Subject: Home trainer for rowing and recumbent cycling

Hello,

We sell fitness equipment to people in flats. Many want both a rowing machine and a recumbent exercise bike but have room for only one. Please design a single machine that does both, and that one person can change over in under a minute without tools. We expect to sell 10,000 a year in the lower middle of the market, so cost matters in every decision.

Users weigh up to 113 kg (250 lb). Allow for 600 N on one pedal, 400 N on the rowing handle, and 300 N on either grip beside the seat when someone lowers himself. The seat should adjust over at least 250 mm for leg length when cycling, and roll at least 700 mm when rowing. The handle needs at least 1 m of pull and should return by itself with 10 to 45 N.

We want at least six repeatable resistance levels, from 15 W or less up to at least 120 W at 60 turns a minute of the pedals. Neighbours live below, so it must be quiet.

In use it may be 2.2 m long and 650 mm wide, and weigh up to 50 kg. For storage it must take no more than 1 m of floor length and 1.7 m of height. One adult should be able to put it away without tools and roll it aside.

It stands indoors in a dry, heated room. The pedals must be replaceable with ordinary exercise bike pedals, 1/2 inch x 20 thread. A display should show time, speed, distance, calories and pulse, and run on ordinary household batteries, with no mains lead.

Regards,
Product manager, home fitness

# The design

**Two exercises, one shaft**

The brief gives me two forces. A foot puts 600 N on a pedal and a pair of arms puts 400 N on a handle. With a 135 mm crank the foot gives 81 N·m. If the strap winds at a radius of 108 mm, the arms give 43 N·m. One drive and one brake can serve both.

Two separate drives would be simple, but they need a second flywheel, belt and brake, which this price can't carry. A hand-shifted clutch saves those, but it is one more thing to set and forget. I choose two one-way bearings on a common hub. The pedals drive it through one and the strap wheel through the other, and whichever input rests is overrun. To change over, the user only pins or frees the seat and moves his feet.

The hub, strap wheel and pulley take about 65 mm along the axle. Outside a bicycle-type bearing shell, that width would spread the pedals. So I put the wheels between the bearings. Two hoops of 25 mm square tube stand on either side of a 60 x 40 mm base tube, and each carries a bearing housing on its front leg. The housing bearings are 83 mm apart, and a foot acts about 153 mm from the middle, so the nearer one carries 600 x 194.5 / 83 = 1,410 N from the foot alone. A 6004 suits that and a 20 mm axle. The cranks sit on tapered squares, drawn up by M8 bolts, so that they have no play. Where the crank's hub begins, the square is 16 mm across. The torque gives about 81,000 / (0.208 x 16³) = 95 MPa of shear there, and the foot's overhang of 97 mm gives 600 x 97 / (16³ / 6) = 85 MPa of bending. Together that is about 185 MPa, against a yield strength of about 305 MPa for normalised C45. Fatigue there and at the notches of the circlip grooves is still to be worked out.

The pedal clutch must pass the whole 81 N·m. A CSK 20 would suit the 20 mm axle, but it is rated at about 50 N·m, and I put its 0.022 mm press fit at 64 to 80 N·m for friction of 0.12 to 0.15. So the axle swells to 25 mm for a CSK 25, rated at about 85 N·m. Keys in both rings would mean broaching the hub, so I press the rings in with retaining compound. Counted at only 10 MPa, it holds π x 25 x 15 x 10 x 12.5 / 1,000 = 147 N·m on the inner ring, and more on the outer.

**Drag without contact**

A friction pad is cheap, but it wears and its drag drifts. A fan is loud. Magnets facing an aluminium ring touch nothing, so they suit the flat below. Their drag rises with speed, so I want a fast flywheel. One ribbed belt from a 250 mm pulley to a 34 mm one gives 7.35:1, or 441 rpm at 60 rpm of the pedals. The small pulley can hardly shrink: under its grooves only 2 mm of iron is left around the bearing.

The belt must pass 81 / 0.125 = 648 N. With 177 degrees of wrap and an effective friction of 0.5, 175 N in the slack run would let it pass about 650 N, which leaves no margin. So a sprung idler keeps an estimated 220 N there, and the belt passes 220 x 650 / 175 = 817 N, though the bearings carry more. The idler's spring pulls 140 N for that, which puts about 500 MPa in its 2.3 mm wire.

Four magnets sit on a curved carrier that swings through 8 degrees. A stop screw sets the least gap to 2 mm, a spring pulls the carrier in, and the cable of a bought eight-level knob lifts it away.

**A rail longer than the storage space**

The carriage has its rollers 270 mm apart. Adding 700 mm of travel, one roller and one buffer makes more than 1,020 mm of rail, so a fixed rail breaks the 1 m storage limit before I add the drive. A detachable rail leaves a loose load to handle. I hinge the rail, and it swings up through 87 degrees. A telescopic strut locks it in both positions, and the rear leg folds against it.

Folded, the machine stands on the front stabiliser and one 55 mm foot. I estimate its centre of gravity 0.25 m ahead of that foot, which is only 120 mm inside the line it would tip over. A sideways push of 405 x 120 / 1,350 = 36 N at the top of the rail would do it. So the tube that the footplates rest on runs out past them, to a round foot at each end. These feet hang 2 mm off the floor, so that the middle one still carries the load in use. They move the tipping line out to about 230 mm, and the push rises to 405 x 230 / 1,350 = 69 N. Wider feet would gain little, since the front stabiliser ends at 275 mm.

The rail is an aluminium extrusion with a track in each side. A steel box would need extra rollers to guide the seat sideways; here, small lips on the tracks do it. Between buffers the seat rolls 1,038 - 22 - 34 - 270 = 712 mm. Another 100 mm of rail would let the seat's middle come within 60 mm of the rear stabiliser; as it is, 160 mm remain. At the back end the rear rollers overhang the leg's hinge by 128 mm. With all 1,110 N on them, a section modulus of about 14,000 mm³ at the bolt holes gives 10 MPa. Midway between hinge and leg, even without the strut, it is 1,110 x 932 / 4 / 14,000 = 18 MPa, and 6063-T6 yields at about 170 MPa. How far the 3.5 mm track bends under a single roller has yet to be calculated. The rail rises 3 degrees to the rear, so about 58 N of a heavy user's weight helps him forward again.

For cycling, a spring pin enters one of 16 holes at 20 mm pitch. A 600 N push on its 8 mm pin in the 3 mm web is 25 MPa.

The handrail is 25 x 2.5 mm tube in S355. With 300 N at its tip, bending gives 80 MPa and torsion 42 MPa beside its plate, about 108 MPa together. The footplates turn on a 16 mm shaft. If one foot takes the whole 400 N, 78 mm outside the shaft's sleeve, that is 400 x 78 / 402 = 78 MPa.

**Getting the handle back**

A clock spring would need its own drum and housing. A 6 mm bungee fits in the frame, led round three guide wheels. I wind it on a drum of about half the strap's radius. For 1,100 mm of handle the cord then moves only 540 mm, and its pull rises from an estimated 45 N to 75 N. At the handle that is 45 x 53 / 108 = 22 N to 37 N. On a drum as big as the strap wheel, the same cord would climb by about 60 N over the stroke, not 15 N.

**Making 10,000 a year**

The frame is sawn and bent stock tube with stamped plates, MIG welded in a jig and powder coated. That needs little tooling, but bends of two to three diameters and holes kept clear of them. Covers, crank discs and meter case are moulded in ABS, and the two large wheels in glass-filled nylon. Walls stay near 3 mm and the grooves need slides. The bearing housings are die cast and bored. The flywheel is sand cast and turned, with its aluminium ring bonded on. I buy the bearings, belt, pedals, plungers, knob and magnets.

The crank stack is pressed together on the bench, since every ring needs a tool that bears on it. The pedal clutch's rings also get their retaining compound there, kept clear of the balls. The flywheel drops into open slots in the side plates, the stack follows, and the belt goes over both while they are loose. Then come idler, brake, strap and bungee, covers, cranks, footplates, rail, seat and meter.

**Held against the brief**

- Changeover without tools: met by the layout; the minute is to be timed.
- 113 kg user: the rail is calculated as a beam, but not yet its tracks; the whole path through strut, leg and welds is to be tested.
- 600 N on a pedal: not shown yet. The pedal clutch is rated at about 85 N·m against 81 N·m, its rings hold 147 N·m or more, and the belt passes 817 N against 648 N. The clutch has only 5% in hand on a rounded rating, so this is to be tested; if it fails, the axle and hub must grow for a CSK 30. The axle's fatigue is open too.
- 400 N on the handle and 300 N on a grip: shaft and handrail calculated as above, against yield strengths of about 305 and 355 MPa; welds and strap to be tested.
- Seat adjustment: met, 300 mm against 250. Seat roll: met, 712 mm against 700. Handle: met, 1,100 mm against 1,000.
- Return pull: 22 to 37 N before the guide wheels' friction, perhaps 16 to 28 N after it; to be tested.
- Levels: met, eight against six. Power: estimated at 7 to 150 W; to be tested. Noise: to be tested.
- Length: met, 1,823 mm with the seat set for cycling, and about 2.0 m with it fully back, where the backrest overhangs the rail; 2.2 m is allowed. Width: met, 585 mm of 650. Mass: met, 41.3 kg of 50.
- Storage: met, about 0.85 m long of 1 m and 1.35 m high of 1.7 m, but the seat must first be pinned in the sixth hole from the front or behind it.
- Putting away and rolling: no tools, and wheels on the front stabiliser; the effort is to be tested.
- Dry, heated room: met, as the frame is powder coated and nearly all other steel is painted, plated or blackened.
- Pedal thread: met, 1/2 inch x 20. Display: a segment display on two AA cells is fitted; the board's circuit and program are still to be designed.
- Cost: not costed.

Some weak spots stay open. The handle has no rigid stop at the end of its pull; the strap wheel needs one, to act before the bungee is overstretched. The meter counts pulley turns, not strokes. Above a handle speed of about 2.2 m/s the eddy currents may lift the magnets off their stop, so a stronger brake spring must be sized, along with the cable pull it asks of the knob. The flywheel stores only about 20 J at 60 rpm, so smoothness needs a rider's verdict. With the seat fully back, its middle is 160 mm ahead of the rear stabiliser and the backrest is behind it, so a hard lean there needs a tipping test. So does the folded machine, whose centre of gravity is only estimated.

Release waits until the drive has taken the 600 N, both tipping tests are passed, and the other tests, sums and changes named above are done.

design.py (build123d, millimetres) builds the pieces and their assembly, and ends with product, the parts list, where each made piece names the folder of its shop programs. Its other words: bodies: what moves as one, the first standing still; joins: how the copies of a body hold; joints: a tree, each at 0 in the pose drawn; stops: copies that meet at the end of a range; loops: pins that close a linkage; couples: gears, screws, belts and cables; springs: their two ends; cables: drawn only; order: each copy with the way it comes from, and how far; show: about six seconds of the product at work; along: threaded on before the wire is fixed; seat: steadied by a rider; in_place: wound, tied or threaded where it sits; carries: the load of its use; yearly: how many are made in a year; spec: the ratings, loads, sizes and flows of such a product. Part 1 of 4:

FILE: design.py
"""Folding rower and recumbent bike with one magnetic brake. x runs forward from the rear stabiliser, y to the rider's left."""
from functools import cache
from math import asin, atan2, cos, degrees, hypot, radians, sin, sqrt, tan

from build123d import *


# Floor
FLOOR_D, FLOOR_Z, WHEELBASE, FRONT_L, REAR_L = 60, 34, 1620, 550, 460
END_CAP_D, END_CAP_L, END_CAP_WALL, FLUTES = 68, 42, 3, 36
CASTOR_Y, CASTOR_DIP, CASTOR_REACH, CASTOR_SCREW_Y = 200, 17, 47, 21
SADDLE_L, SADDLE_T, SADDLE_WRAP, SADDLE_BOLT_Y = 196, 3, 130, 78
# Frame
WALL, BASE_W, BASE_H, BASE_WALL, BASE_X0, BASE_X1 = 1.5, 60, 40, 2, 1000, 1595
HOOP, HOOP_R, HOOP_X, HOOP_FOOT, HOOP_DEPTH = 25, 75, 1116.5, 20, 14
INSIDE, OUTSIDE, HOOP_Y = BASE_W / 2, BASE_W / 2 + HOOP, (BASE_W + HOOP) / 2
SLOPE_ANGLE, LEAN, POST_D, POST_TOP, WINDOW_Z = 22, 12, 75, 46, 14
PLATE_T, PLATE_X, SLOT_W, SLOT_RISE, LEVELLER_X, HOOK_X = 4, (1240, 1290), 10.4, 17, 1018, 1450
PLUG_WELD_Y = 17  # two plug welds hold the foot block down on the base tube's floor
HINGE, STRUT_PIN, CRANK, FLY = (1055, 229), (965, FLOOR_Z), (1555, 301), (1265, 170)
# Drive
AXLE_D, CLUTCH_SEAT_D, SHANK_D, COLLAR_D, COLLAR_Y, AXLE_END, CLIP_Y, CLIP_T = 20.012, 25.022, 19.8, (24, 30), (16, 18), 76, 34.3, 1.2
SQUARE, TAPER, TAPER_Y, RUN_OUT, CRANK_HUB_D, CRANK_HUB_L = 14.5, 2, 54, 6, 32, 22
HOUSING_H, HOUSING_W, HOUSING_FOOT, HOUSING_BOLT = 36, 16, 6, 37
HUB_D, HUB_Y, HUB_STEP, HUB_SPIGOT, HUB_SCREW_R, WEB_AT = 81, (-14, 33), 2, 60, 35.5, 21.5
SLEEVE_D, SLEEVE_Y, SLEEVE_END_Y, SLEEVE_FLANGE, SLEEVE_SPIGOT, SLEEVE_SCREW_R = 69, -26, -33, 8, 48, 29.5
PULLEY_R, BELT_Y, BELT_RIBS, RIB_PITCH, BELT_T, RIM_Y, MAGNET_R, SENSOR_AT = 125, 20.5, 6, 2.34, 2, (12.5, 28.5), 82, -75  # belt section PJ
STRAP_R, STRAP_W, DRUM_R, CORD_D, CORD_Y, KNOT_D, KNOT_ANGLE, GUIDE_R, GUIDE_W = 105, 20, 50, 6, -21, 13, -45, 15, 13
FERRULE_D, HOOK_WIRE, HOOK_SLANT = 9, 3, 30  # the bungee's hook
STRAP_ROLLER_R, STRAP_BEARING_Y, STRAP_SEAT, LOCK_WASHER_T = 16, 1.5, 25.92, 0.7
FLY_R, FLY_W, FLY_HUB, FLY_SEAT, FLY_AXLE_END, FLY_PULLEY_R, RING_T = 99.5, 22, RIM_Y[1], 19, 47, 17, 6
IDLER, IDLER_PIVOT, IDLER_R, IDLER_SEAT = (1384, 226), (1265, 110), 18, 29.92
ARM_W, ARM_T, ARM_Y, ARM_HOOK, ARM_HUB_D, ARM_HUB_BORE, ARM_HUB_L, ARM_PLAY = 36, 5, 36, 235, 20, 12.1, 18, 0.5
IDLER_SPRING_L = 120
BRAKE_GAP, MAGNET_T, CARRIER_T, CARRIER_BEND, CARRIER_TAIL, MAGNET_ANGLES = 2, 3, 5, 8, 1324, (106, 125, 144, 163)
CARRIER_R = FLY_R + BRAKE_GAP + MAGNET_T + CARRIER_T / 2
CARRIER_TOP = FLY[1] + CARRIER_R + CARRIER_T / 2
BRAKE_PIVOT, BRAKE_HOOK, ADJUSTER = (1282, CARRIER_TOP + 7), (1316, 345), (1121, 254)
TAB_Z, TAB_END, TAB_HOLE, STOP_GAP = FLY[1] - 2 * CARRIER_BEND, 1108, 1130, 6
BRAKE_STOP = (HOOP_X, TAB_Z - CARRIER_T / 2 - STOP_GAP - 5)
# Cranks and pedals
CRANK_R, CRANK_Y, CRANK_T, BOSS_D, BOSS_L, DISC_R, DISC_GAP, DISC_Y, DISC_SCREW = 135, 70, 8, 22, 23, 164.5, 2, 74, 100
BAND = [(-152, -24, 8), (0, -66, 500), (128, -82, 8), (180, 0, 135), (128, 82, 8), (0, 66, 500), (-152, 24, 8)]
# Covers: corners are x, z, radius
SHELL, COVER_Y, NARROW_Y, SCOOP_Y, RING_R = 3, 72, 66, 63, 175
COVER = [(1053, 11, 10), (1572, 11, 10), (1580, 72, 25), (1752, 172, 170), (1760, 335, 200), (1716, 456, 14), (1645, 498, 250),
         (1562, 528, 50), (1460, 486, 150), (1190, 290, 500), (1070, 135, 16)]
SHOULDER = [(1068, 90, 12), (1500, 250, 12), (1500, 501, 12), (1109.5, 343, 45)]
SCOOP = [(1350, -5), (1720, -5), (1720, 140), (1505, 92, 300)]
COVER_SCREW_X, TIE_Y, TIES = (1171, 1370), 48, [(1700, 428), (1440, 130), (1165, 290)]
LID, LID_TOP, LID_SCREW, KNOB_AT, KNOB_SCREW = [(-267, -41, 40), (72, -54, 50), (72, 54, 50), (-267, 41, 40)], 6, -273, -204, 24
# Footplates
FOOT_SHAFT, STOP_TUBE, FOOT_ANGLE, FOOT_Y, LUG_W, SLEEVE_END, STOP_L, SIDE_FOOT_D, SIDE_FOOT_L = (1139, 121), (1090, FLOOR_Z), 56, 136, 107, 58, 424, 64, 20
FOOTPLATE, TREAD, TREAD_EYES, FOOT_STRAP_Y, FOOT_STRAP_W = [(-50, -130, 48), (50, -130, 48), (50, 95, 25), (-50, 95, 25)], 17, (-9, 61), 38, 50
# Handle and meter, in the post's frame: x to the rider's right, y up the post, z toward the rider
TUBE_D, GRIP_D, HANDLE_AT, HANDLE_W, HANDLE_SWEEP, GRIP_L = 25, 33, (25, 60.5), 340, 15, 150
REST_PLAY = 0.6  # room for the powder coat where the handle and the stop tube lie in their rests
METER_AT, METER_WALL, METER_FACE, METER_BACK, POST_SCREW_Y = (209, 52), 2.5, 20, 18, 30
METER_EDGE = [(0, -136, 60), (50, -150, 18), (86, -40, 260), (76, 52, 26), (0, 92, 130), (-76, 52, 26), (-86, -40, 260), (-50, -150, 18)]
BEZEL = [(0, -46, 70), (52, -66, 8), (63, 39, 8), (-63, 39, 8), (-52, -66, 8)]
SCREEN, KEY_Y, KEY_STEM = (104, 60), -86, 5.35
GLASS, GLASS_T, TAPE_T, TAPE_W = (112, 68), 3, 0.5, 3
GLASS_Z = METER_FACE - METER_WALL - TAPE_T
KEYS = [(0, 0, 8, 6.5), (0, 14.5, 14, 4.5), (0, -14.5, 14, 4.5), (-21, 0, 6, 8), (21, 0, 6, 8)]  # x, y, half axes
BOARD, BOARD_Y, BOARD_Z, BOARD_T = (98, 88), -70, 6, 1.6
BOARD_SCREWS = [(x, y) for x in (-43, 43) for y in (-104, -44)]
BUZZER, WIRE_Y, DISPLAY_PINS_Y, PLUG_Y, PLUGS = (-42, -33), -80, -31, -33, {"cells": -16, "reed": -28, "pulse": 28}
CASE_SCREWS = [(-58, 44), (58, 44), (-30, -123), (30, -123)]
MOUNT_SCREWS, DOOR_SCREWS, CELLS_Y = [(x, y) for x in (-41, 41) for y in (-96, -52)], [(-40, 5), (40, 5)], 5
INSERT_D, INSERT_L = 4, 6  # M3 heat-set inserts for the battery door
# Rail, in its own frame: x forward from the hinge, z up from the middle of the tracks
RAIL_SLOPE, RAIL_X0, RAIL_X1, RAIL_W, RAIL_H, RAIL_CROWN, WEB_Y, RAIL_T = 3, -1105, -34, 106, 41, 28, 33, 3
PIN_HOLES, BUFFER_X, BUFFER_D, BUFFER_ROD, BUFFER_END, TONGUE_SCREW_X = [-170 - 20 * k for k in range(16)], (-50, -1088), 22, 10, 45, -85
PIVOT_D, PIVOT_L, ROLLER_D = 60, 100, 34
HINGE_D = 14  # the hinges turn on sleeves that their bolts clamp
STRUT_EYE, LEG_EYE, LEG_BOLTS_X, LEG_PIN_R = (-453, -47), (-932, -50.5), 14, 34
BRACKET_HOLES = [(x, y) for x in (-25, 25) for y in (-11, 11)]
STRUT_L, INNER_L, STRUT_LOCK, LEG_W, LEG_T, LEG_TOP = 370, 370, 343, 75, 30, 13
# Seat
CARRIAGE_X, CARRIAGE_L, CARRIAGE_TOP, CARRIAGE_Y, ROLLER_X, ROLLER_Y, SEAT_PIN_X = -500, 305, 39, 61, 135, 41.9, 50
SEAT_X, SEAT_H, BACK_H, PLY, PLY_BEVEL, VINYL, SEAT_SCREWS = 26, 60, 38, 12, 4, 1, [(x, y) for x in (-60, 80) for y in (-40, 40)]
SEAT_EDGE = [(-92, 0, 120), (-126, -110, 70), (-10, -222, 95), (85, -160, 80), (110, -85, 100), (152, -45, 60), (152, 45, 60), (110, 85, 100),
             (85, 160, 80), (-10, 222, 95), (-126, 110, 70)]
BACK_EDGE = [(-150, -125, 70), (-10, -188, 150), (264, -80, 90), (264, 80, 90), (-10, 188, 150), (-150, 125, 70)]
BACK_AT, BACK_TILT, LOOP_R, LOOP_TOP, LOOP_Z, LOOP_END = (-252.5, 209), 30, CARRIAGE_Y + TUBE_D / 2, 31, 20, -10
BACK_SCREWS = [(x, y) for x in (0, -110) for y in (-LOOP_R, LOOP_R)]
HANDRAIL_X, HANDRAIL_Y, HANDRAIL_TIP, TUBE_R, GRIP_Y, PULSE_AT = -112, 215, (144, 276, 104), 50, 140, 78
HANDRAIL_WALL, PULSE_WIRE, HANDRAIL_WIRE = 2.5, -25, 50  # wall, and holes for the leads
SEAT_SOCKET_X, FORK_SOCKET, FORK_WIRE, COUPLING_Y, COUPLING_L = 15, (20, 15), (-14, 15), 88, 20  # where the leads unplug
HANDRAIL_Z, HANDRAIL_BOLTS = CARRIAGE_TOP + 5 + TUBE_D / 2, [(x, y) for x in (-25, 25) for y in (-22, 22)]

X, Y, Z = Vector(1, 0, 0), Vector(0, 1, 0), Vector(0, 0, 1)
TAP_DRILL = {5: 4.2, 6: 5, 8: 6.8}
SIDES, CUT, UP = (-1, 1), Mode.SUBTRACT, (Align.CENTER, Align.CENTER, Align.MIN)


def xz(p, y=0):
    return Vector(p[0], y, p[1])


def polar(r, angle):
    return r * cos(radians(angle)), r * sin(radians(angle))


def facing(p, y, s):
    """At p = (x, z) and y, with z pointing to the right (s = -1) or the left (s = 1)."""
    return Pos(xz(p, y)) * Rot(-90 * s, 0, 0)


def aimed(a, b):
    """At a, with x toward b and y across the machine."""
    return Pos(xz(a)) * Rot(0, -degrees(atan2(b[1] - a[1], b[0] - a[0])), 0)


def spot(place, *p):
    return (place * Pos(*p)).position


def way(place, v):
    return spot(place, v) - place.position


def flat(v):
    return v.X, v.Z


# Frames
SLOPE = Pos(1480, 0, 493) * Rot(0, -SLOPE_ANGLE, 0)  # on the covers' top, at the post
POST = Pos(1495, 0, 561) * Rot(0, LEAN, 0)  # at the strap roller
FACE = POST * Plane((0, 0, 0), -Y, -X).location
METER = FACE * Pos(0, *METER_AT)
HANDLE = Pos(spot(FACE, 0, *HANDLE_AT))
AXLE = Pos(xz(CRANK)) * Rot(0, LEAN, 0)  # x square to the hoops' front legs
RAIL = Pos(xz(HINGE)) * Rot(0, RAIL_SLOPE, 0)
CARRIAGE = RAIL * Pos(CARRIAGE_X, 0, 0)
BACK = Pos(xz(BACK_AT)) * Rot(0, -90 - BACK_TILT, 0) * Rot(180, 0, 0)  # on the carriage: x up the backrest, z forward
STRUT_TOP, LEG_HINGE = (flat(spot(RAIL, xz(p))) for p in (STRUT_EYE, LEG_EYE))
STRUT, LEG = aimed(STRUT_PIN, STRUT_TOP), aimed(LEG_HINGE, (0, FLOOR_Z))
STRUT_SPAN, LEG_L, FOLD = (xz(STRUT_TOP) - xz(STRUT_PIN)).length, hypot(LEG_HINGE[0], LEG_HINGE[1] - FLOOR_Z), 90 - RAIL_SLOPE
STRUT_STROKE = (spot(RAIL * Rot(0, FOLD, 0), xz(STRUT_EYE)) - xz(STRUT_PIN)).length - STRUT_SPAN
LEG_FOLD = degrees(atan2(LEG_HINGE[1] - FLOOR_Z, -LEG_HINGE[0])) - RAIL_SLOPE
STRUT_BRACKET, LEG_BRACKET = (RAIL * Pos(p[0], 0, -RAIL_H / 2) * Rot(180, 0, 0) for p in (STRUT_EYE, LEG_EYE))
FOOT = Pos(xz(FOOT_SHAFT)) * Rot(0, -FOOT_ANGLE, 0) * Rot(0, 0, -90)
STABILISER = Pos(WHEELBASE, 0, FLOOR_Z)
CASTOR = STABILISER * Rot(0, CASTOR_DIP, 0)
CRANKS = [Pos(xz(CRANK)) * Rot(90, 0, 0), Pos(xz(CRANK)) * Rot(0, 0, 180) * Rot(90, 0, 0)]  # right, left: z outward
PEDALS = [c * Pos(-CRANK_R, 0, CRANK_Y + BOSS_L) for c in CRANKS]
ARM = aimed(IDLER_PIVOT, IDLER)


def top_line(x, depth):
    """Height at x of the line that runs depth under the covers' top."""
    return SLOPE.position.Z + (x - SLOPE.position.X) * tan(radians(SLOPE_ANGLE)) - depth / cos(radians(SLOPE_ANGLE))


def front_leg(z):
    """The middle of the hoops' front legs at height z."""
    return CRANK[0] + (HOUSING_H + HOOP / 2) / cos(radians(LEAN)) + (z - CRANK[1]) * tan(radians(LEAN)), z


HOOP_MID = HOOP_DEPTH + HOOP / 2
APEX_Z = top_line(front_leg(0)[0], HOOP_MID) / (1 - tan(radians(LEAN)) * tan(radians(SLOPE_ANGLE)))
HOOP_PATH = [xz(p) for p in ((HOOP_X, HOOP_FOOT), (HOOP_X, top_line(HOOP_X, HOOP_MID)), front_leg(APEX_Z), front_leg(HOOP_FOOT))]
GUIDES = [flat(spot(SLOPE, -334, 0, -HOOP_MID)), front_leg(95), (HOOP_X, 85)]
COVER_PINS = [flat(spot(SLOPE, -55, 0, -HOOP_MID)), front_leg(118)]  # they enter the hoops and centre the covers on the crank discs
LOOP_CORNER = BACK_AT[0] + (BACK_AT[1] - LOOP_Z) * tan(radians(BACK_TILT))
LOOP_PATH = [p for s in SIDES for p in (Vector(LOOP_END, s * LOOP_R, LOOP_Z), Vector(LOOP_CORNER, s * LOOP_R, LOOP_Z), spot(BACK, LOOP_TOP + LOOP_R, -s * LOOP_R, 0))[::-s]]
HANDRAIL_PATH = [p for s in SIDES for p in (Vector(HANDRAIL_TIP[0], s * HANDRAIL_TIP[1], HANDRAIL_TIP[2]), Vector(HANDRAIL_X, s * HANDRAIL_Y, HANDRAIL_Z))[::-s]]
HANDLE_RISE = TUBE_R * (1 / cos(radians(HANDLE_SWEEP)) - 1)
HANDLE_PATH = [Vector(HANDLE_RISE - abs(y) * tan(radians(HANDLE_SWEEP)), y, 0) for y in (-HANDLE_W / 2, 0, HANDLE_W / 2)]
POST_FOOT = -(spot(SLOPE.inverse(), POST.position).Z + HOOP_DEPTH) / cos(radians(SLOPE_ANGLE + LEAN))


def tip(path, end):
    """At an end of a bent tube (0 or -1): z out of the tube, x upward."""
    out = (path[end] - path[1 if end == 0 else -2]).normalized()
    return Plane(path[end], Z - out * out.Z, out).location


# Pressed channels: inner width, thickness, and the flange's corners (x, height over the web's back, radius)
def ear(reach, r):
    return [(-r, 0), (r, 0), (r, reach + r, r - 0.5), (-r, reach + r, r - 0.5)]


FORK_REACH, EYE_DROP, LEG_DROP = HOOP_X - HOOP / 2 - HINGE[0], -STRUT_EYE[1] - RAIL_H / 2, -LEG_EYE[1] - RAIL_H / 2
LEG_PIN = polar(LEG_PIN_R, LEG_FOLD)
RAIL_FORK = dict(width=106, t=4, flange=ear(FORK_REACH, 32), holes=[(0, FORK_REACH, 10.5)], web=[(*FORK_WIRE, 12)])  # hole for the pulse lead
STRUT_FORK = dict(width=62, t=4, flange=ear(BASE_X0 - STRUT_PIN[0], 20), holes=[(0, BASE_X0 - STRUT_PIN[0], 10.5)])
TONGUE = dict(width=51.6, t=4, flange=[(-110, 0), (-28.6, 0), (-28.6, 8), (-31.5, 17, 29), (-28.6, 26), (-28.6, 34, 2), (-110, 34, 4)])
STRUT_EARS = dict(width=51, t=3, flange=[(-38, 0), (38, 0), (38, 8), (12, 44, 14), (-12, 44, 14), (-38, 8)], holes=[(0, EYE_DROP, 10.5)],
                  web=[(*p, 9) for p in BRACKET_HOLES])
LEG_EARS = dict(width=76, t=3, flange=[(-50, 0), (54, 0), (54, 38, 14), (-14, 84, 14), (-50, 66, 8)],
                holes=[(0, LEG_DROP, 10.5), (LEG_PIN_R, LEG_DROP, 8.5), (LEG_PIN[0], LEG_DROP + LEG_PIN[1], 8.5)],
                web=[(x + LEG_BOLTS_X, y, 9) for x, y in BRACKET_HOLES])
CARRIAGE_PAN = dict(width=2 * CARRIAGE_Y - 8, t=4, flange=[(-CARRIAGE_L / 2, 0), (CARRIAGE_L / 2, 0), (CARRIAGE_L / 2, 56, 3), (-CARRIAGE_L / 2, 56, 3)],
                    holes=[(s * ROLLER_X, CARRIAGE_TOP, 8.4) for s in SIDES] + [(SEAT_PIN_X, CARRIAGE_TOP, 16.5)],
                    web=[(x + SEAT_X, y, 6.6) for x, y in SEAT_SCREWS] + [(x + HANDRAIL_X, y, 9) for x, y in HANDRAIL_BOLTS])
FORK_SOCKET_HOLE = [((FORK_SOCKET[0], RAIL_FORK["width"] / 2 + RAIL_FORK["t"], FORK_SOCKET[1]), -Y, 6.2, 6)]  # left flange
SEAT_SOCKET_HOLE = [((SEAT_SOCKET_X, -CARRIAGE_Y, CARRIAGE_TOP), Y, 6.2, 6)]  # left flange


# Flat pressings: thickness, corners, holes (x, y, d)
def oblong(w, h, r=0, x=0, y=0):
    return [(x + a * w / 2, y + b * h / 2, r) for a, b in ((-1, -1), (1, -1), (1, 1), (-1, 1))]


ARM_L = (xz(IDLER) - xz(IDLER_PIVOT)).length
SPRING_EAR = [flat(spot(ARM, ARM_HOOK + x, 0, ARM_W / 2 + IDLER_SPRING_L + z)) for x, z in ((-12, 0), (14, 0), (0, 9))]  # the edge that the idler spring hooks over, and its hole
FLY_SLOT = [(PLATE_X[1], FLY[1] + SLOT_RISE - 6, 3), (FLY[0] + SLOT_W / 2, FLY[1] + SLOT_RISE - 6, 3), *[(FLY[0] - s * SLOT_W / 2, FLY[1] - 5, 5) for s in SIDES],
            (FLY[0] - SLOT_W / 2, FLY[1] + SLOT_RISE + 6, 5), (PLATE_X[1], FLY[1] + SLOT_RISE + 6, 3)]  # the flywheel's axle comes in from the front and drops into its seat
SIDE_PLATE = dict(t=PLATE_T, corners=[*[(x, HOOP_FOOT, 3) for x in PLATE_X], *FLY_SLOT, (PLATE_X[1], 230, 40), (SPRING_EAR[0][0], BRAKE_HOOK[1] - 10, 40), *[(*p, 4) for p in SPRING_EAR[:2]],
                                      *[(x, top_line(x, HOOP_DEPTH + HOOP), 2) for x in (SPRING_EAR[1][0], PLATE_X[0])]],
                  holes=[(*IDLER_PIVOT, 8.4), (*BRAKE_PIVOT, 6.4), (*BRAKE_HOOK, 6.4), (*SPRING_EAR[2], 5)])
IDLER_ARM = dict(t=ARM_T, corners=[(-ARM_W / 2, -ARM_W / 2, 17.5), *[(ARM_HOOK + 14, s * ARM_W / 2, 5) for s in SIDES], (-ARM_W / 2, ARM_W / 2, 17.5)],
                 holes=[(0, 0, ARM_HUB_D + 0.2), (ARM_L, 0, 10.3), (ARM_HOOK, ARM_W / 2 - 10.5, 5)])
CRANK_ARM = dict(t=CRANK_T, corners=[(-156, -20.5, 20), (0, -26, 200), (116, -20.5, 20), (116, 20.5, 20), (0, 26, 200), (-156, 20.5, 20)],
                 holes=[(-CRANK_R, 0, BOSS_D + 0.2), (0, 0, CRANK_HUB_D + 0.2)])
NUT_PLATE = dict(t=8, corners=oblong(74, 46, 4), thread=8, at=BRACKET_HOLES)
FOOT_BLOCK = dict(t=8, corners=oblong(26, BASE_W - 10, 4), thread=8, at=[(0, 0)])  # inside the base tube
CABLE_BRACKET = dict(t=6, corners=oblong(26, BASE_W, 3), thread=6, at=[(0, 0)])
LEG_STOP = dict(t=3, corners=oblong(28, LEG_EARS["width"], 1.5, 36))
HANDRAIL_PLATE = dict(t=5, corners=oblong(74, 70, 6), holes=[(*p, 9) for p in HANDRAIL_BOLTS])

# Sketch and feature tools
def route(points, radii, closed=False):
    """Straights between the points, with each corner rounded."""
    ends, edges, n = [], [], len(points)
    for k, (p, r) in enumerate(zip(points, radii)):
        if not r or not closed and k in (0, n - 1):
            ends.append((p, None, p))
            continue
        a, b = (points[k - 1] - p).normalized(), (points[(k + 1) % n] - p).normalized()
        half = radians(a.get_angle(b)) / 2
        ends.append((p + a * (r / tan(half)), p + (a + b).normalized() * (r / sin(half) - r), p + b * (r / tan(half))))
    for k, (first, middle, last) in enumerate(ends):
        if middle is not None:
            edges.append(Edge.make_three_point_arc(first, middle, last))
        if (closed or k < n - 1) and (ends[(k + 1) % n][0] - last).length > 1e-4:
            edges.append(Edge.make_line(last, ends[(k + 1) % n][0]))
    return Wire(edges)


def outline(corners, inset=0, z=0):
    """The closed line through corners (x, y, radius), listed anticlockwise, moved inward by inset."""
    points, moved, radii = [Vector(c[0], c[1], z) for c in corners], [], []
    for k, (p, c) in enumerate(zip(points, corners)):
        a, b = (p - points[k - 1]).normalized(), (points[(k + 1) % len(points)] - p).normalized()
        moved.append(p + Z.cross(a + b) * (inset / (1 + a.dot(b))))
        radii.append(max(c[2] - (inset if a.cross(b).Z > 0 else -inset), 0.4) if c[2:] and c[2] else 0)
    return route(moved, radii, True)


def slab(corners, z0, z1, inset=0):
    return Solid.extrude(Face(outline(corners, inset, z0)), Z * (z1 - z0))


def drafted(corners, *levels):
    """A moulded body: the outline at each level (z, inset)."""
    return Solid.make_loft([outline(corners, inset, z) for z, inset in levels], ruled=True)


def oval(*levels):
    """A moulded body of ellipses (z, x, y, half axes)."""
    return Solid.make_loft([Pos(x, y, z) * Wire.make_ellipse(a, b) for z, x, y, a, b in levels], ruled=True)

def turned(*profile):
    """A body of revolution about z from corners (r, z)."""
    return Solid.revolve(Face(Wire.make_polygon([xz(p) for p in profile])), 360, Axis.Z)


def peg(p, *levels):
    """A round boss or hole at p = (x, y), with a diameter at each level (z, d)."""
    return Pos(*p[:2]) * turned((0, levels[0][0]), *[(d / 2, z) for z, d in levels], (0, levels[-1][0]))


def drill(holes):
    """Cuts holes (mouth, way, d, depth and, if tapped, the thread's depth) in the part being built."""
    for p, w, d, depth, *tap in holes:
        steps = [(tap[0], d), (tap[0], TAP_DRILL[d]), (depth, TAP_DRILL[d])] if tap and tap[0] < depth else [(depth, d)]
        add(Plane(p, z_dir=w) * peg((0, 0), (-1, d), *steps), mode=CUT)


def ring(d, bore, length, z=0):
    with BuildPart() as part:
        with BuildSketch(Plane.XY.offset(z)):
            Circle(d / 2)
            if bore:
                Circle(bore / 2, mode=CUT)
        extrude(amount=length)
    return part.part


def sawn(section, start, end, holes=(), cope=None):
    """A length of tube or bar along x; cope: (x, radius) of the tube across its end."""
    with BuildPart() as part:
        with BuildSketch(Plane.YZ.offset(start)):
            wall = section.get("wall")
            if "d" in section:
                Circle(section["d"] / 2)
                if wall:
                    Circle(section["d"] / 2 - wall, mode=CUT)
            else:
                RectangleRounded(section["w"], section["h"], section["r"])
                RectangleRounded(section["w"] - 2 * wall, section["h"] - 2 * wall, section["r"] - wall, mode=CUT)
        extrude(amount=end - start)
        if holes:
            drill(holes)
        if cope:
            with Locations((cope[0], 0, 0)):
                Cylinder(cope[1], 200, rotation=(90, 0, 0), mode=CUT)
    return part.part


def bent(path, radius, d, wall, holes=()):
    """Round tube bent through the points."""
    with BuildPart() as part:
        with BuildSketch(Plane(path[0], z_dir=path[1] - path[0])):
            Circle(d / 2)
            if wall:
                Circle(d / 2 - wall, mode=CUT)
        sweep(path=route(path, [radius] * len(path)))
        if holes:
            drill(holes)
    return part.part


def pressed(t, corners, holes=(), drilled=()):
    with BuildPart() as part:
        add(slab(corners, 0, t))
        if holes or drilled:
            drill([((x, y, 0), Z, d, t + 1) for x, y, d in holes] + list(drilled))
    return part.part


def plate_taps(t, corners, thread, at):
    return [((*p, t), -Z, thread, t + 8, t + 3) for p in at]


def tapped_plate(**plate):
    return pressed(plate["t"], plate["corners"], drilled=plate_taps(**plate))


def channel(width, t, flange, holes=(), web=(), drilled=()):
    """A U with its back on z = 0, bent to an inside radius of one thickness."""
    with BuildPart() as part:
        with BuildSketch(Plane.YZ):
            RectangleRounded(width + 2 * t, 400, 2 * t, align=(Align.CENTER, Align.MIN))
            with Locations((0, t)):
                RectangleRounded(width, 400, t, align=(Align.CENTER, Align.MIN), mode=CUT)
        extrude(amount=200, both=True)
        add(Rot(90, 0, 0) * slab(flange, -width, width), mode=Mode.INTERSECT)
        drill([((x, -width, z), Y, d, 2 * width) for x, z, d in holes] + [((x, y, 0), Z, d, t + 1) for x, y, d in web] + list(drilled))
    return part.part


def tube(d, wall):
    return {"type": "tube", "d": d, "wall": wall}


def box(w, h, wall=WALL):
    return {"type": "box", "w": w, "h": h, "wall": wall, "r": 2 * wall}


def across(x, w, d):
    return (x, -w / 2, 0), Y, d, w + 1


def spacer(d, length):
    return dict(section=tube(d, 1.8), start=0, end=length)


# Sawn tubes and bars, along x; a hole is mouth, way, diameter, depth and, if tapped, the thread's depth
SHAFT_END, ROLLER_AXLE_END, IDLER_Y = FOOT_Y + LUG_W / 2 + 0.5, 35, BELT_Y - 4.5
TUBES = {
    "base tube": dict(section=box(BASE_W, BASE_H, BASE_WALL), start=BASE_X0, end=BASE_X1, cope=(WHEELBASE, FLOOR_D / 2 + SADDLE_T),
                      holes=[((STOP_TUBE[0], -INSIDE, 0.25), Y, TUBE_D + 0.5, BASE_W + 1), *[((x, s * INSIDE, 0), -Y * s, 3.8, 6) for x in COVER_SCREW_X for s in SIDES],
                             *[((LEVELLER_X, y, -BASE_H / 2), Z, 9, 6) for y in (-PLUG_WELD_Y, 0, PLUG_WELD_Y)], ((HOOK_X, CORD_Y, BASE_H / 2), -Z, 6, 6)]),
    "front stabiliser": dict(section=tube(FLOOR_D, WALL), start=-FRONT_L / 2, end=FRONT_L / 2,
                             holes=[across(s * SADDLE_BOLT_Y, FLOOR_D, 9) for s in SIDES]
                             + [(Vector(s * CASTOR_Y + k * CASTOR_SCREW_Y, *polar(-FLOOR_D / 2, CASTOR_DIP)), Vector(0, *polar(1, CASTOR_DIP)), 3.8, 6) for s in SIDES for k in SIDES]),
    "rear stabiliser": dict(section=tube(FLOOR_D, WALL), start=-REAR_L / 2, end=REAR_L / 2),
    "foot sleeve": dict(section=tube(20, 1.8), start=-SLEEVE_END, end=SLEEVE_END),
    "foot spacer": spacer(20, FOOT_Y - LUG_W / 2 - SLEEVE_END - 0.3),
    "foot shaft": dict(section={"type": "round", "d": 16}, start=-SHAFT_END, end=SHAFT_END, holes=[(X * s * SHAFT_END, -X * s, 8, 22, 17) for s in SIDES]),
    "stop tube": dict(section=tube(TUBE_D, WALL), start=-STOP_L / 2, end=STOP_L / 2),
    "roller axle": dict(section={"type": "round", "d": 9.95}, start=-ROLLER_AXLE_END, end=ROLLER_AXLE_END, holes=[(X * s * ROLLER_AXLE_END, -X * s, 6, 16, 12) for s in SIDES]),
    "buffer rod": dict(section={"type": "round", "d": BUFFER_ROD}, start=-BUFFER_END, end=BUFFER_END, holes=[(X * s * BUFFER_END, -X * s, 6, 16, 12) for s in SIDES]),
    "flywheel collar": spacer(14, INSIDE - FLY_SEAT - 8.1),
    "idler spacer": spacer(14, ARM_Y - IDLER_Y - 9),
    "arm sleeve": spacer(12, ARM_HUB_L + ARM_PLAY),  # the bolt clamps it to the side plate, and the arm's hub turns on it
    "hoop sleeve": spacer(12, HOOP - WALL),  # lets a bolt be tightened through the hollow hoop
    "guide bush": spacer(12, 18),
    "carrier pivot": spacer(14, BASE_W - 1),  # it turns on a cross sleeve that its bolt clamps between the side plates
    "cross sleeve": spacer(10, BASE_W),
    "brake stop": dict(section={"type": "round", "d": 10}, start=-INSIDE, end=INSIDE),
    "bearing spacer": spacer(14, 2 * STRAP_BEARING_Y),
    "axle spacer": spacer(14, ROLLER_AXLE_END - STRAP_BEARING_Y - 8.5),
    **{f"{name} sleeve": spacer(HINGE_D, c["width"]) for name, c in (("rail", RAIL_FORK), ("strut foot", STRUT_FORK), ("leg", LEG_EARS), ("strut top", STRUT_EARS))},
    "roller spacer": spacer(12, 6.5),
    "brake ring": dict(section=tube(2 * FLY_R, RING_T), start=-FLY_W / 2, end=FLY_W / 2),
    "handle grip": dict(section=tube(GRIP_D, (GRIP_D - TUBE_D) / 2 + 0.4), start=0, end=GRIP_L),
    "pivot tube": dict(section=tube(PIVOT_D, 2), start=-PIVOT_L / 2, end=PIVOT_L / 2),
    "outer strut": dict(section=box(60, 30), start=-15, end=STRUT_L, holes=[across(0, 60, HINGE_D + 0.5), ((STRUT_LOCK, 0, 15), -Z, 16.5, 6)]),
    "inner strut": dict(section=box(50, 20), start=STRUT_SPAN - INNER_L, end=STRUT_SPAN + 15,
                        holes=[across(STRUT_SPAN, 50, HINGE_D + 0.5), *[((x, 0, 10), -Z, 8.5, 6) for x in (STRUT_LOCK, STRUT_LOCK - STRUT_STROKE)]]),
    "strut bush": dict(section={"type": "box", "w": 56.6, "h": 26.6, "wall": 3, "r": 3.4}, start=STRUT_L - 70, end=STRUT_L, holes=[((STRUT_LOCK, 0, 13.3), -Z, 16, 8)]),  # held by the plunger's nose
    "leg tube": dict(section=box(LEG_W, LEG_T), start=-LEG_TOP, end=LEG_L - 24, cope=(LEG_L, FLOOR_D / 2), holes=[across(0, LEG_W, HINGE_D + 0.5), across(LEG_PIN_R, LEG_W, 8.5)]),
}
ALONG_Y, ALONG_Z = Rot(0, 0, 90), Rot(0, -90, 0)


def make_tube(name):
    return sawn(**TUBES[name])


# Frame
HOOP_HOLES = [*[(xz(p, -HOOP / 2), Y, d, HOOP + 1) for d, ps in ((8.4, GUIDES), (9, COVER_PINS)) for p in ps], (spot(SLOPE, LID_SCREW, 0, -HOOP_DEPTH), way(SLOPE, -Z), 3.4, 6),
              *[(spot(AXLE, HOUSING_H, 0, s * HOUSING_BOLT), way(AXLE, X), 9, HOOP + 1) for s in SIDES],
              (spot(AXLE, HOUSING_H + HOOP, 0, SENSOR_AT), way(AXLE, -X), 2.8, HOOP + 1),  # the sensor's pilot, drilled from the front through both walls
              *[(xz(p, -HOOP / 2), Y, 12.5, 5) for p in GUIDES], *[(spot(AXLE, HOUSING_H + HOOP, 0, s * HOUSING_BOLT), way(AXLE, -X), 12.5, 5) for s in SIDES]]
POST_HOLES = [(-Y * POST_D / 2, Y, 6.6, POST_D + 1), ((-POST_D / 2, 0, WINDOW_Z), X, 32, 12), ((POST_D / 2, 0, POST_SCREW_Y), -X, 3.8, 6)]
SADDLE_HOLES = [((-FLOOR_D / 2 - SADDLE_T, s * SADDLE_BOLT_Y, 0), X, 9, 8) for s in SIDES]


def make_hoop():
    with BuildPart() as part:
        with BuildSketch(Plane.XY.offset(HOOP_FOOT)):
            with Locations((HOOP_X, 0)):
                RectangleRounded(HOOP, HOOP, 2 * WALL)
                RectangleRounded(HOOP - 2 * WALL, HOOP - 2 * WALL, WALL, mode=CUT)
        sweep(path=route(HOOP_PATH, [HOOP_R] * 4))
        drill(HOOP_HOLES)
    return part.part


def make_post():
    with BuildPart() as part:
        add(ring(POST_D, POST_D - 4, POST_TOP + 150, -150))
        split(bisect_by=Plane(Pos(0, 0, POST_FOOT) * Rot(0, -SLOPE_ANGLE - LEAN, 0)))
        drill(POST_HOLES)
    return part.part


def arc_strip(r, t, start, sweep_angle, width):
    """Part of a ring about z, from the angle start."""
    with BuildPart() as part:
        with BuildSketch(Plane.XZ.rotated((0, 0, start))):
            with Locations((r + t / 2, 0)):
                Rectangle(t, width)
        revolve(axis=Axis.Z, revolution_arc=sweep_angle)
    return part.part


def make_saddle():
    with BuildPart() as part:
        add(Rot(90, 0, 0) * arc_strip(FLOOR_D / 2, SADDLE_T, 180 - SADDLE_WRAP / 2, SADDLE_WRAP, SADDLE_L))
        drill(SADDLE_HOLES)
    return part.part


def make_end_cap():
    with BuildPart() as part:
        add(peg((0, 0), (0, END_CAP_D), (END_CAP_L - 2, END_CAP_D), (END_CAP_L, END_CAP_D - 4)))
        Cylinder(FLOOR_D / 2 - 0.7, END_CAP_L - END_CAP_WALL, align=UP, mode=CUT)
        with PolarLocations(END_CAP_D / 2 + 0.3, FLUTES, 180 / FLUTES):
            Cylinder(1.4, END_CAP_L, align=UP, mode=CUT)
    return part.part


def make_side_foot():
    r, bore, floor = SIDE_FOOT_D / 2, TUBE_D / 2 - 0.3, SIDE_FOOT_L - END_CAP_WALL
    with BuildPart() as part:  # keeps the folded machine from tipping sideways; it hangs just off the floor
        add(turned((bore, 0), (bore + 3, 0), (bore + 3.2, floor), (r - 3.2, floor), (r - 3, 0), (r, 0), (r, SIDE_FOOT_L - 2), (r - 2, SIDE_FOOT_L), (0, SIDE_FOOT_L), (0, floor), (bore, floor)))
        add(ribs(bore + 2, r - 1, floor + 1, 2, 12))
    return part.part


# Crank stack, with z along the machine's y; inside the covers
CRANK_TAPS = [((s * DISC_SCREW, 0, CRANK_T), -Z, 6, CRANK_T + 6, CRANK_T + 2.5) for s in SIDES]
HUB_TAPS = [((*polar(HUB_SCREW_R, a), WEB_AT), -Z, 5, 13, 10) for a in range(0, 360, 60)]
SLEEVE_TAPS = [((*polar(SLEEVE_SCREW_R, a), SLEEVE_Y), Z, 5, SLEEVE_FLANGE + 3.5, SLEEVE_FLANGE + 2) for a in range(0, 360, 60)]
AXLE_TAPS = [(Z * s * AXLE_END, -Z * s, 8, 23, 18.5) for s in SIDES]
SEATS_END, HUB_BEARING_Y = TAPER_Y - RUN_OUT, COLLAR_Y[0] - 12
AXLE_STEPS = [(SHANK_D, -AXLE_END, -SEATS_END), (AXLE_D, -SEATS_END, SLEEVE_END_Y + 12), (SHANK_D, SLEEVE_END_Y + 12, HUB_BEARING_Y), (AXLE_D, HUB_BEARING_Y, COLLAR_Y[0]), (COLLAR_D[0], COLLAR_Y[0], COLLAR_Y[0] + 1), (COLLAR_D[1], COLLAR_Y[0] + 1, COLLAR_Y[1]),
              (CLUTCH_SEAT_D, COLLAR_Y[1], HUB_Y[1]), (AXLE_D, HUB_Y[1], SEATS_END), (SHANK_D, SEATS_END, AXLE_END)]  # diameter, from, to: k6 for the 6004s, n6 for the CSK 25


def half_square(y):
    """Half the width of the cranks' tapered square at y."""
    return SQUARE / 2 + (CRANK_Y + CRANK_T - y) * tan(radians(TAPER))


def make_crank_axle():
    end = AXLE_END + 1
    flank = Rot(90, 0, 0) * slab([(half_square(SEATS_END), SEATS_END, RUN_OUT), (AXLE_D, SEATS_END), (AXLE_D, end), (half_square(end), end)], -11, 11)
    with BuildPart() as part:
        add(peg((0, 0), *[(z, d) for d, *ends in AXLE_STEPS for z in ends]))
        add([ring(22, 19, CLIP_T + 0.1, z) for z in (CLIP_Y - 0.1, -CLIP_Y - CLIP_T)], mode=CUT)  # DIN 471 grooves
        add([Rot(flip, 0, a) * flank for flip in (0, 180) for a in range(0, 360, 90)], mode=CUT)
        drill(AXLE_TAPS)
    return part.part


HUB_OUT = [(HUB_D / 2, HUB_Y[0]), (HUB_D / 2, WEB_AT), (HUB_SPIGOT / 2, WEB_AT), (HUB_SPIGOT / 2, HUB_Y[1])]
HUB_IN = [(25.99, HUB_Y[1]), (25.99, COLLAR_Y[1]), (20.99, COLLAR_Y[1]), (20.99, HUB_STEP + 1), (25, HUB_STEP + 1), (25, HUB_STEP), (30.99, HUB_STEP), (30.99, HUB_Y[0])]


def make_hub():
    with BuildPart() as part:  # seats for a CSK 25, a 6004 and a CSK 30; the spigot centres the pulley
        add(turned(*HUB_OUT, *HUB_IN))
        drill(HUB_TAPS)
    return part.part


SLEEVE_OUT = [(15.01, HUB_STEP), (15.01, HUB_Y[0]), (19, HUB_Y[0]), (19, SLEEVE_Y + SLEEVE_FLANGE), (SLEEVE_D / 2, SLEEVE_Y + SLEEVE_FLANGE), (SLEEVE_D / 2, SLEEVE_Y),
              (SLEEVE_SPIGOT / 2, SLEEVE_Y), (SLEEVE_SPIGOT / 2, SLEEVE_END_Y)]
SLEEVE_IN = [(20.99, SLEEVE_END_Y), (20.99, SLEEVE_END_Y + 12), (17, SLEEVE_END_Y + 12), (17, SLEEVE_END_Y + 13), (10.5, SLEEVE_END_Y + 13), (10.5, HUB_STEP)]


def make_strap_sleeve():
    with BuildPart() as part:  # nose for the CSK 30, seat for a 6004; one stepped tool presses the CSK 30 into the hub by its outer ring, through a split plate, and the 6004 onto the axle by its inner ring
        add(turned(*SLEEVE_OUT, *SLEEVE_IN))
        drill(SLEEVE_TAPS)
    return part.part


def ribs(r0, r1, root, edge, count):
    """Radial ribs from the level root to their free edge."""
    rib = drafted(oblong(r1 - r0, 2.2, 0, (r0 + r1) / 2), (root, 0), (edge, abs(root - edge) / 80))
    return [Rot(0, 0, (k + 0.5) * 360 / count) * rib for k in range(count)]


GROOVES, GROOVE_DEPTH, GROOVE_ROOT = [BELT_Y + RIB_PITCH * (k - (BELT_RIBS - 1) / 2) for k in range(BELT_RIBS)], 2, 0.6
GROOVE_FLANK = GROOVE_DEPTH * tan(radians(20))


def grooved(r):
    """The rim of a pulley for the PJ belt, as corners (r, z)."""
    root, mouth = GROOVE_ROOT / 2, GROOVE_ROOT / 2 + GROOVE_FLANK
    return [(r, RIM_Y[0]), *[(r - depth, z + dz) for z in GROOVES for depth, dz in ((0, -mouth), (GROOVE_DEPTH, -root), (GROOVE_DEPTH, root), (0, mouth))], (r, RIM_Y[1])]


def make_pulley():
    face, edge, bore, hub, rim = WEB_AT + SHELL, WEB_AT - 6, HUB_SPIGOT / 2 + 0.1, HUB_D / 2 + 0.5, PULLEY_R - 4.5
    with BuildPart() as part:
        add(turned((bore, WEB_AT), (hub, WEB_AT), (hub + 0.2, edge), (hub + 2.6, edge), (hub + 2.8, WEB_AT), (rim, WEB_AT), (rim + 0.3, RIM_Y[0]), *grooved(PULLEY_R),
                   (rim + 0.2, RIM_Y[1]), (rim, face), (bore, face)))
        add(ribs(hub + 2, rim + 1, WEB_AT + 1, edge + 0.5, 16))
        add(peg((MAGNET_R, 0), (face, 15.4), (RIM_Y[1], 15)))
        drill([((MAGNET_R, 0, RIM_Y[1]), -Z, 10.1, 3), *[((p[0], p[1], face), -Z, 5.5, 4) for p, *_ in HUB_TAPS]])
    return part.part


STRAP_FLANGE, DRUM_FLANGE, CHANNEL = STRAP_R + 10, DRUM_R + 3 * CORD_D, STRAP_W / 2 + 1
KNOT = Vector(*polar(DRUM_R + 4.5, KNOT_ANGLE), -CHANNEL)
CORD_HOLE = [(KNOT, -Z, CORD_D + 0.5, 4)]


def strap_slot():
    return slab(oblong(6, 3, 0, STRAP_R - 1), 0.5 - CHANNEL, CHANNEL - 0.5)


def strap_wheel_blank():
    c, back, bore = CHANNEL, SLEEVE_Y - 2.5, SLEEVE_SPIGOT / 2 + 0.1
    with BuildPart() as part:  # the small drum takes two turns of the bungee side by side
        add(turned((bore, back), (DRUM_FLANGE, back), (DRUM_FLANGE, SLEEVE_Y - 0.5), (DRUM_R, SLEEVE_Y - 0.1), (DRUM_R, -c - 2.7), (STRAP_FLANGE, -c - 2.1), (STRAP_FLANGE, -c - 0.2),
                   (STRAP_R, -c), (STRAP_R, c), (STRAP_FLANGE, c + 0.3), (STRAP_FLANGE, c + 2.5), (STRAP_R - 2.7, c + 2.5), (STRAP_R - 3.1, -c), (DRUM_R - 2.8, -c),
                   (DRUM_R - 3.1, SLEEVE_Y), (bore, SLEEVE_Y)))
        add(ribs(DRUM_R - 1, STRAP_R - 2, -c - 1, 2, 8))
        drill([((p[0], p[1], back), Z, 5.5, 4) for p, *_ in SLEEVE_TAPS])
        add(strap_slot(), mode=CUT)
    return part.part


def make_strap_wheel():
    with BuildPart() as part:  # the bungee passes through the web; its knot lies inside the wheel, between two ribs
        add(strap_wheel_blank())
        drill(CORD_HOLE)
    return part.part

def housing_body():
    with BuildPart() as part:  # z outward; the foot stands on the hoop's front leg
        add(drafted([(-25.5, -25.5, 25), (HOUSING_H - 3, -25.5), (HOUSING_H - 3, 25.5), (-25.5, 25.5, 25)], (0, 0), (HOUSING_W, 0.4)))
        add(drafted(oblong(20, 2 * HOUSING_BOLT + 22, 2, HOUSING_H - HOUSING_FOOT + 10), (0, -0.1), (HOUSING_W, 0.1)))
        split(bisect_by=Plane.YZ.offset(HOUSING_H), keep=Keep.BOTTOM)
        add(drafted([(13, 21.8, 1), (23, 11, 15), (25.5, 0, 25), (23, -11, 15), (13, -21.8, 1), (30.5, -21.8, 1.5), (30.5, 21.8, 1.5)], (-1, 0), (HOUSING_W - 3, 0.45)), mode=CUT)
        add(peg((0, 0), (12, 35), (HOUSING_W + 1, 34.6)), mode=CUT)
        drill([((HOUSING_H, s * HOUSING_BOLT, HOUSING_W / 2), -X, 9, HOUSING_FOOT + 1) for s in SIDES])
    return part.part


def make_bearing_housing():
    with BuildPart() as part:
        add(housing_body())
        Cylinder(20.995, 13, align=UP, mode=CUT)  # seat for a 6004
    return part.part


def make_crank():
    return pressed(**CRANK_ARM, drilled=CRANK_TAPS)


def make_crank_hub():
    with BuildPart() as part:  # the crank bolt draws it up the axle's tapered square
        Cylinder(CRANK_HUB_D / 2, CRANK_HUB_L, align=UP)
        add(drafted(oblong(SQUARE, SQUARE), (0, -CRANK_HUB_L * tan(radians(TAPER))), (CRANK_HUB_L, 0)), mode=CUT)
    return part.part


def make_pedal_boss():
    return ring(BOSS_D, 12.7, BOSS_L)  # pedal thread 1/2 x 20: right-handed in the right boss, left-handed in the left one


def disc_outside():
    with BuildPart() as part:
        add(peg((0, 0), (0, 2 * DISC_R), (6, 2 * DISC_R - 0.4), (15, 2 * DISC_R - 17)))
        add(drafted(BAND, (14, -1), (19, 6)))
        add([peg((s * DISC_SCREW, 0), (7, 12.4), (20, 12.9)) for s in SIDES], mode=CUT)
    return part.part

def make_crank_disc():
    with BuildPart() as room:
        add(peg((0, 0), (-1, 2 * DISC_R - 5.6), (5, 2 * DISC_R - 6), (12.3, 2 * DISC_R - 19.6)))
        add(drafted(BAND, (11.3, 0), (16.3, 7)))
        add([peg((s * DISC_SCREW, 0), (CRANK_Y + CRANK_T - DISC_Y, 17), (19, 17.6)) for s in SIDES], mode=CUT)
    with BuildPart() as part:
        add(disc_outside())
        add(room.part, mode=CUT)
        drill([((-CRANK_R, 0, 20), -Z, 23, 10), *[((s * DISC_SCREW, 0, 7), -Z, 6.6, 4) for s in SIDES]])
    return part.part


# Brake
FLY_RIM = [(FLY_R - RING_T - 0.05, -FLY_W / 2), (FLY_R - RING_T - 0.05, FLY_W / 2)]
FLY_DISH = [(60, FLY_W / 2), (58, 7), (54, 5), (26, 5), (22, 8)]
FLY_SEATS, FLY_SHOULDER_D, FLY_AXLE_D = (0.5 - FLY_SEAT, FLY_SEAT), 14, 9.99  # the right seat is deeper, so that the nuts can't preload the bearings


def make_flywheel():
    with BuildPart() as part:  # seats for two 6000
        add(turned((12.995, -FLY_HUB), (20.5, -FLY_HUB), *[(r, -z) for r, z in FLY_DISH[::-1]], *FLY_RIM, *FLY_DISH, (21.5, RIM_Y[0]), *grooved(FLY_PULLEY_R),
                   (12.995, FLY_HUB), (12.995, FLY_SEATS[1]), (10.5, FLY_SEATS[1]), (10.5, FLY_SEATS[0]), (12.995, FLY_SEATS[0])))
    return part.part


def make_flywheel_axle():
    with BuildPart() as part:  # M10 x 1.25 at both ends
        Cylinder(FLY_AXLE_D / 2, 2 * FLY_AXLE_END)
        chamfer(part.edges().filter_by(GeomType.CIRCLE), 0.8)
        Cylinder(FLY_SHOULDER_D / 2, 2 * FLY_SEAT)
    return part.part


def make_arm_hub():
    return ring(ARM_HUB_D, ARM_HUB_BORE, ARM_HUB_L)


def make_idler_wheel():
    r = IDLER_R
    with BuildPart() as part:  # seat for a 6200 under the middle of the belt
        add(turned((IDLER_SEAT / 2, -4.5), (IDLER_SEAT / 2, 4.5), (12.5, 4.5), (12.5, 6.5), (15.4, 6.5), (15.5, 9.5), (r + 4, 9.5), (r + 4, 8), (r, 7.5), (r, -7.5), (r + 4, -8), (r + 4, -9.5), (15.5, -9.5), (15.4, -4.5)))
    return part.part


CARRIER_PATH = [xz(p) for p in ((CARRIER_TAIL, FLY[1] + CARRIER_R), (FLY[0] - CARRIER_R, FLY[1] + CARRIER_R), (FLY[0] - CARRIER_R, TAB_Z), (TAB_END, TAB_Z))]
CARRIER_HOLES = [((x, 0, z + CARRIER_T / 2), -Z, 3, CARRIER_T + 1) for x, z in ((BRAKE_HOOK[0], FLY[1] + CARRIER_R), (TAB_HOLE, TAB_Z))]  # spring, cable
CARRIER_HOLES += [((HOOP_X, 0, TAB_Z + CARRIER_T / 2), -Z, 6, CARRIER_T + 5, CARRIER_T + 2.5)]  # the stop screw, which sets the least gap


def make_magnet_carrier():
    with BuildPart() as part:
        with BuildSketch(Plane(CARRIER_PATH[0], Y, -X)):
            Rectangle(25, CARRIER_T)
        sweep(path=route(CARRIER_PATH, [0, CARRIER_R, CARRIER_BEND, 0]))
        drill(CARRIER_HOLES)
    return part.part


def symmetric(*half):
    return turned(*half, *[(r, -z) for r, z in half[::-1] if z])


def make_guide_wheel():
    with BuildPart() as part:
        add(symmetric((6.1, 0), (6.2, 8.5), (8.4, 8.5), (8.6, 1.2), (12.4, 1.2), (12.8, GUIDE_W / 2), (GUIDE_R + CORD_D, GUIDE_W / 2), (GUIDE_R + CORD_D, 4.5), (GUIDE_R + 1.5, 2.8), (GUIDE_R, 1)))
    return part.part


def make_strap_roller():
    with BuildPart() as part:
        y, r = STRAP_BEARING_Y, STRAP_ROLLER_R
        add(symmetric((10.9, 0), (11, y), (STRAP_SEAT / 2, y), (STRAP_SEAT / 2, y + 8), (13.4, y + 8), (13.5, 14), (r + 4, 14), (r + 4, CHANNEL + 0.5), (r, CHANNEL)))  # seats for two 6000
    return part.part


# Covers: x and y are the machine's x and z, z points outward from the seam
def cover_outside(left):
    with BuildPart() as part:
        add(drafted(COVER, (0, 0), (COVER_Y - 7.5, 1.2), (COVER_Y, 8)))
        add(drafted(SHOULDER, (0, 0), (NARROW_Y - 8, 1.1), (NARROW_Y, 8)))
        add(peg(CRANK, (COVER_Y - 1, 2 * RING_R + 1), (COVER_Y + 7, 2 * RING_R - 8)))
        add(drafted(SCOOP, (SCOOP_Y, 14), (COVER_Y + 1, -1)), mode=CUT)
        add([peg((x, FLOOR_Z), (INSIDE + SHELL, 10.5), (COVER_Y + 1, 12)) for x in COVER_SCREW_X], mode=CUT)
        if left:
            add([peg(p, (-1, 11.5), (COVER_Y + 1, 13.5)) for p in TIES], mode=CUT)
    return part.part


def cover(left):
    with BuildPart() as room:
        add(drafted(COVER, (-1, SHELL), (COVER_Y - 8.7, SHELL + 1.2), (COVER_Y - SHELL, 9.3)))
        add(drafted(SHOULDER, (-1, SHELL), (NARROW_Y - 9.2, SHELL + 1.1), (NARROW_Y - SHELL, 9.3)))
        add(peg(CRANK, (COVER_Y - 4, 2 * RING_R - 2.5), (COVER_Y + 4, 2 * RING_R - 11.5)))
        add(drafted(SCOOP, (SCOOP_Y - SHELL, 13), (COVER_Y, -5)), mode=CUT)
        add([peg((x, FLOOR_Z), (INSIDE, 15), (COVER_Y, 16.6)) for x in COVER_SCREW_X], mode=CUT)
        add([peg(p, (-2, 16), (COVER_Y, 18)) if left else peg(p, (TIE_Y, 8.4), (COVER_Y, 9)) for p in TIES], mode=CUT)
        add([peg(p, (OUTSIDE - 5, 7.2), (OUTSIDE - 3, 7.9), (COVER_Y, 8.4)) for p in COVER_PINS], mode=CUT)
    with BuildPart() as part:
        add(cover_outside(left))
        add(room.part, mode=CUT)
        add(Rot(-90, 0, 0) * SLOPE * slab(LID, -8, 20, -1), mode=CUT)  # top cover
        add(drafted(oblong(80, 68, 0, HOOP_X - HOOP / 2 - 39, HINGE[1]), (-1, -1), (58.5, 0)), mode=CUT)  # rail fork
        add(drafted(oblong(600, 60, 0, 1300, FLOOR_Z - 9), (-1, -0.5), (INSIDE + 0.5, 0)) - slab(oblong(460, 70, 0, 1310, 55), -2, 80), mode=CUT)  # base tube
        drill([((*CRANK, COVER_Y + 7), -Z, 2 * (DISC_R + DISC_GAP), 5), ((*FOOT_SHAFT, COVER_Y), -Z, 22, 5), ((*STOP_TUBE, COVER_Y), -Z, 27, 5),
               *[((x, FLOOR_Z, INSIDE), Z, 5.3, 4) for x in COVER_SCREW_X]])
        add([slab(oblong(58 - 10 * k, 4, 1.9, 1529 + 6 * k, 27 + 10 * k), SCOOP_Y - 4, SCOOP_Y + 1) for k in range(4)], mode=CUT)  # vents
        add([peg(p, (OUTSIDE - 5, 4.4), (COVER_Y - SHELL, 4)) for p in COVER_PINS], mode=CUT)
        if left:
            add([turned((2.3, -TIE_Y), (7.3, -TIE_Y), (8.03, 0), (5.76, 0), (5, SHELL - TIE_Y), (2.3, SHELL - TIE_Y)).moved(Pos(*p)) for p in TIES])
        else:
            add([peg(p, (TIE_Y, 3.5), (y - SHELL, 3.1)) for p, y in zip(TIES, (COVER_Y, COVER_Y, NARROW_Y))], mode=CUT)
    return part.part


def make_right_cover():
    return cover(False)


def make_left_cover():
    return mirror(cover(True), Plane.XY)
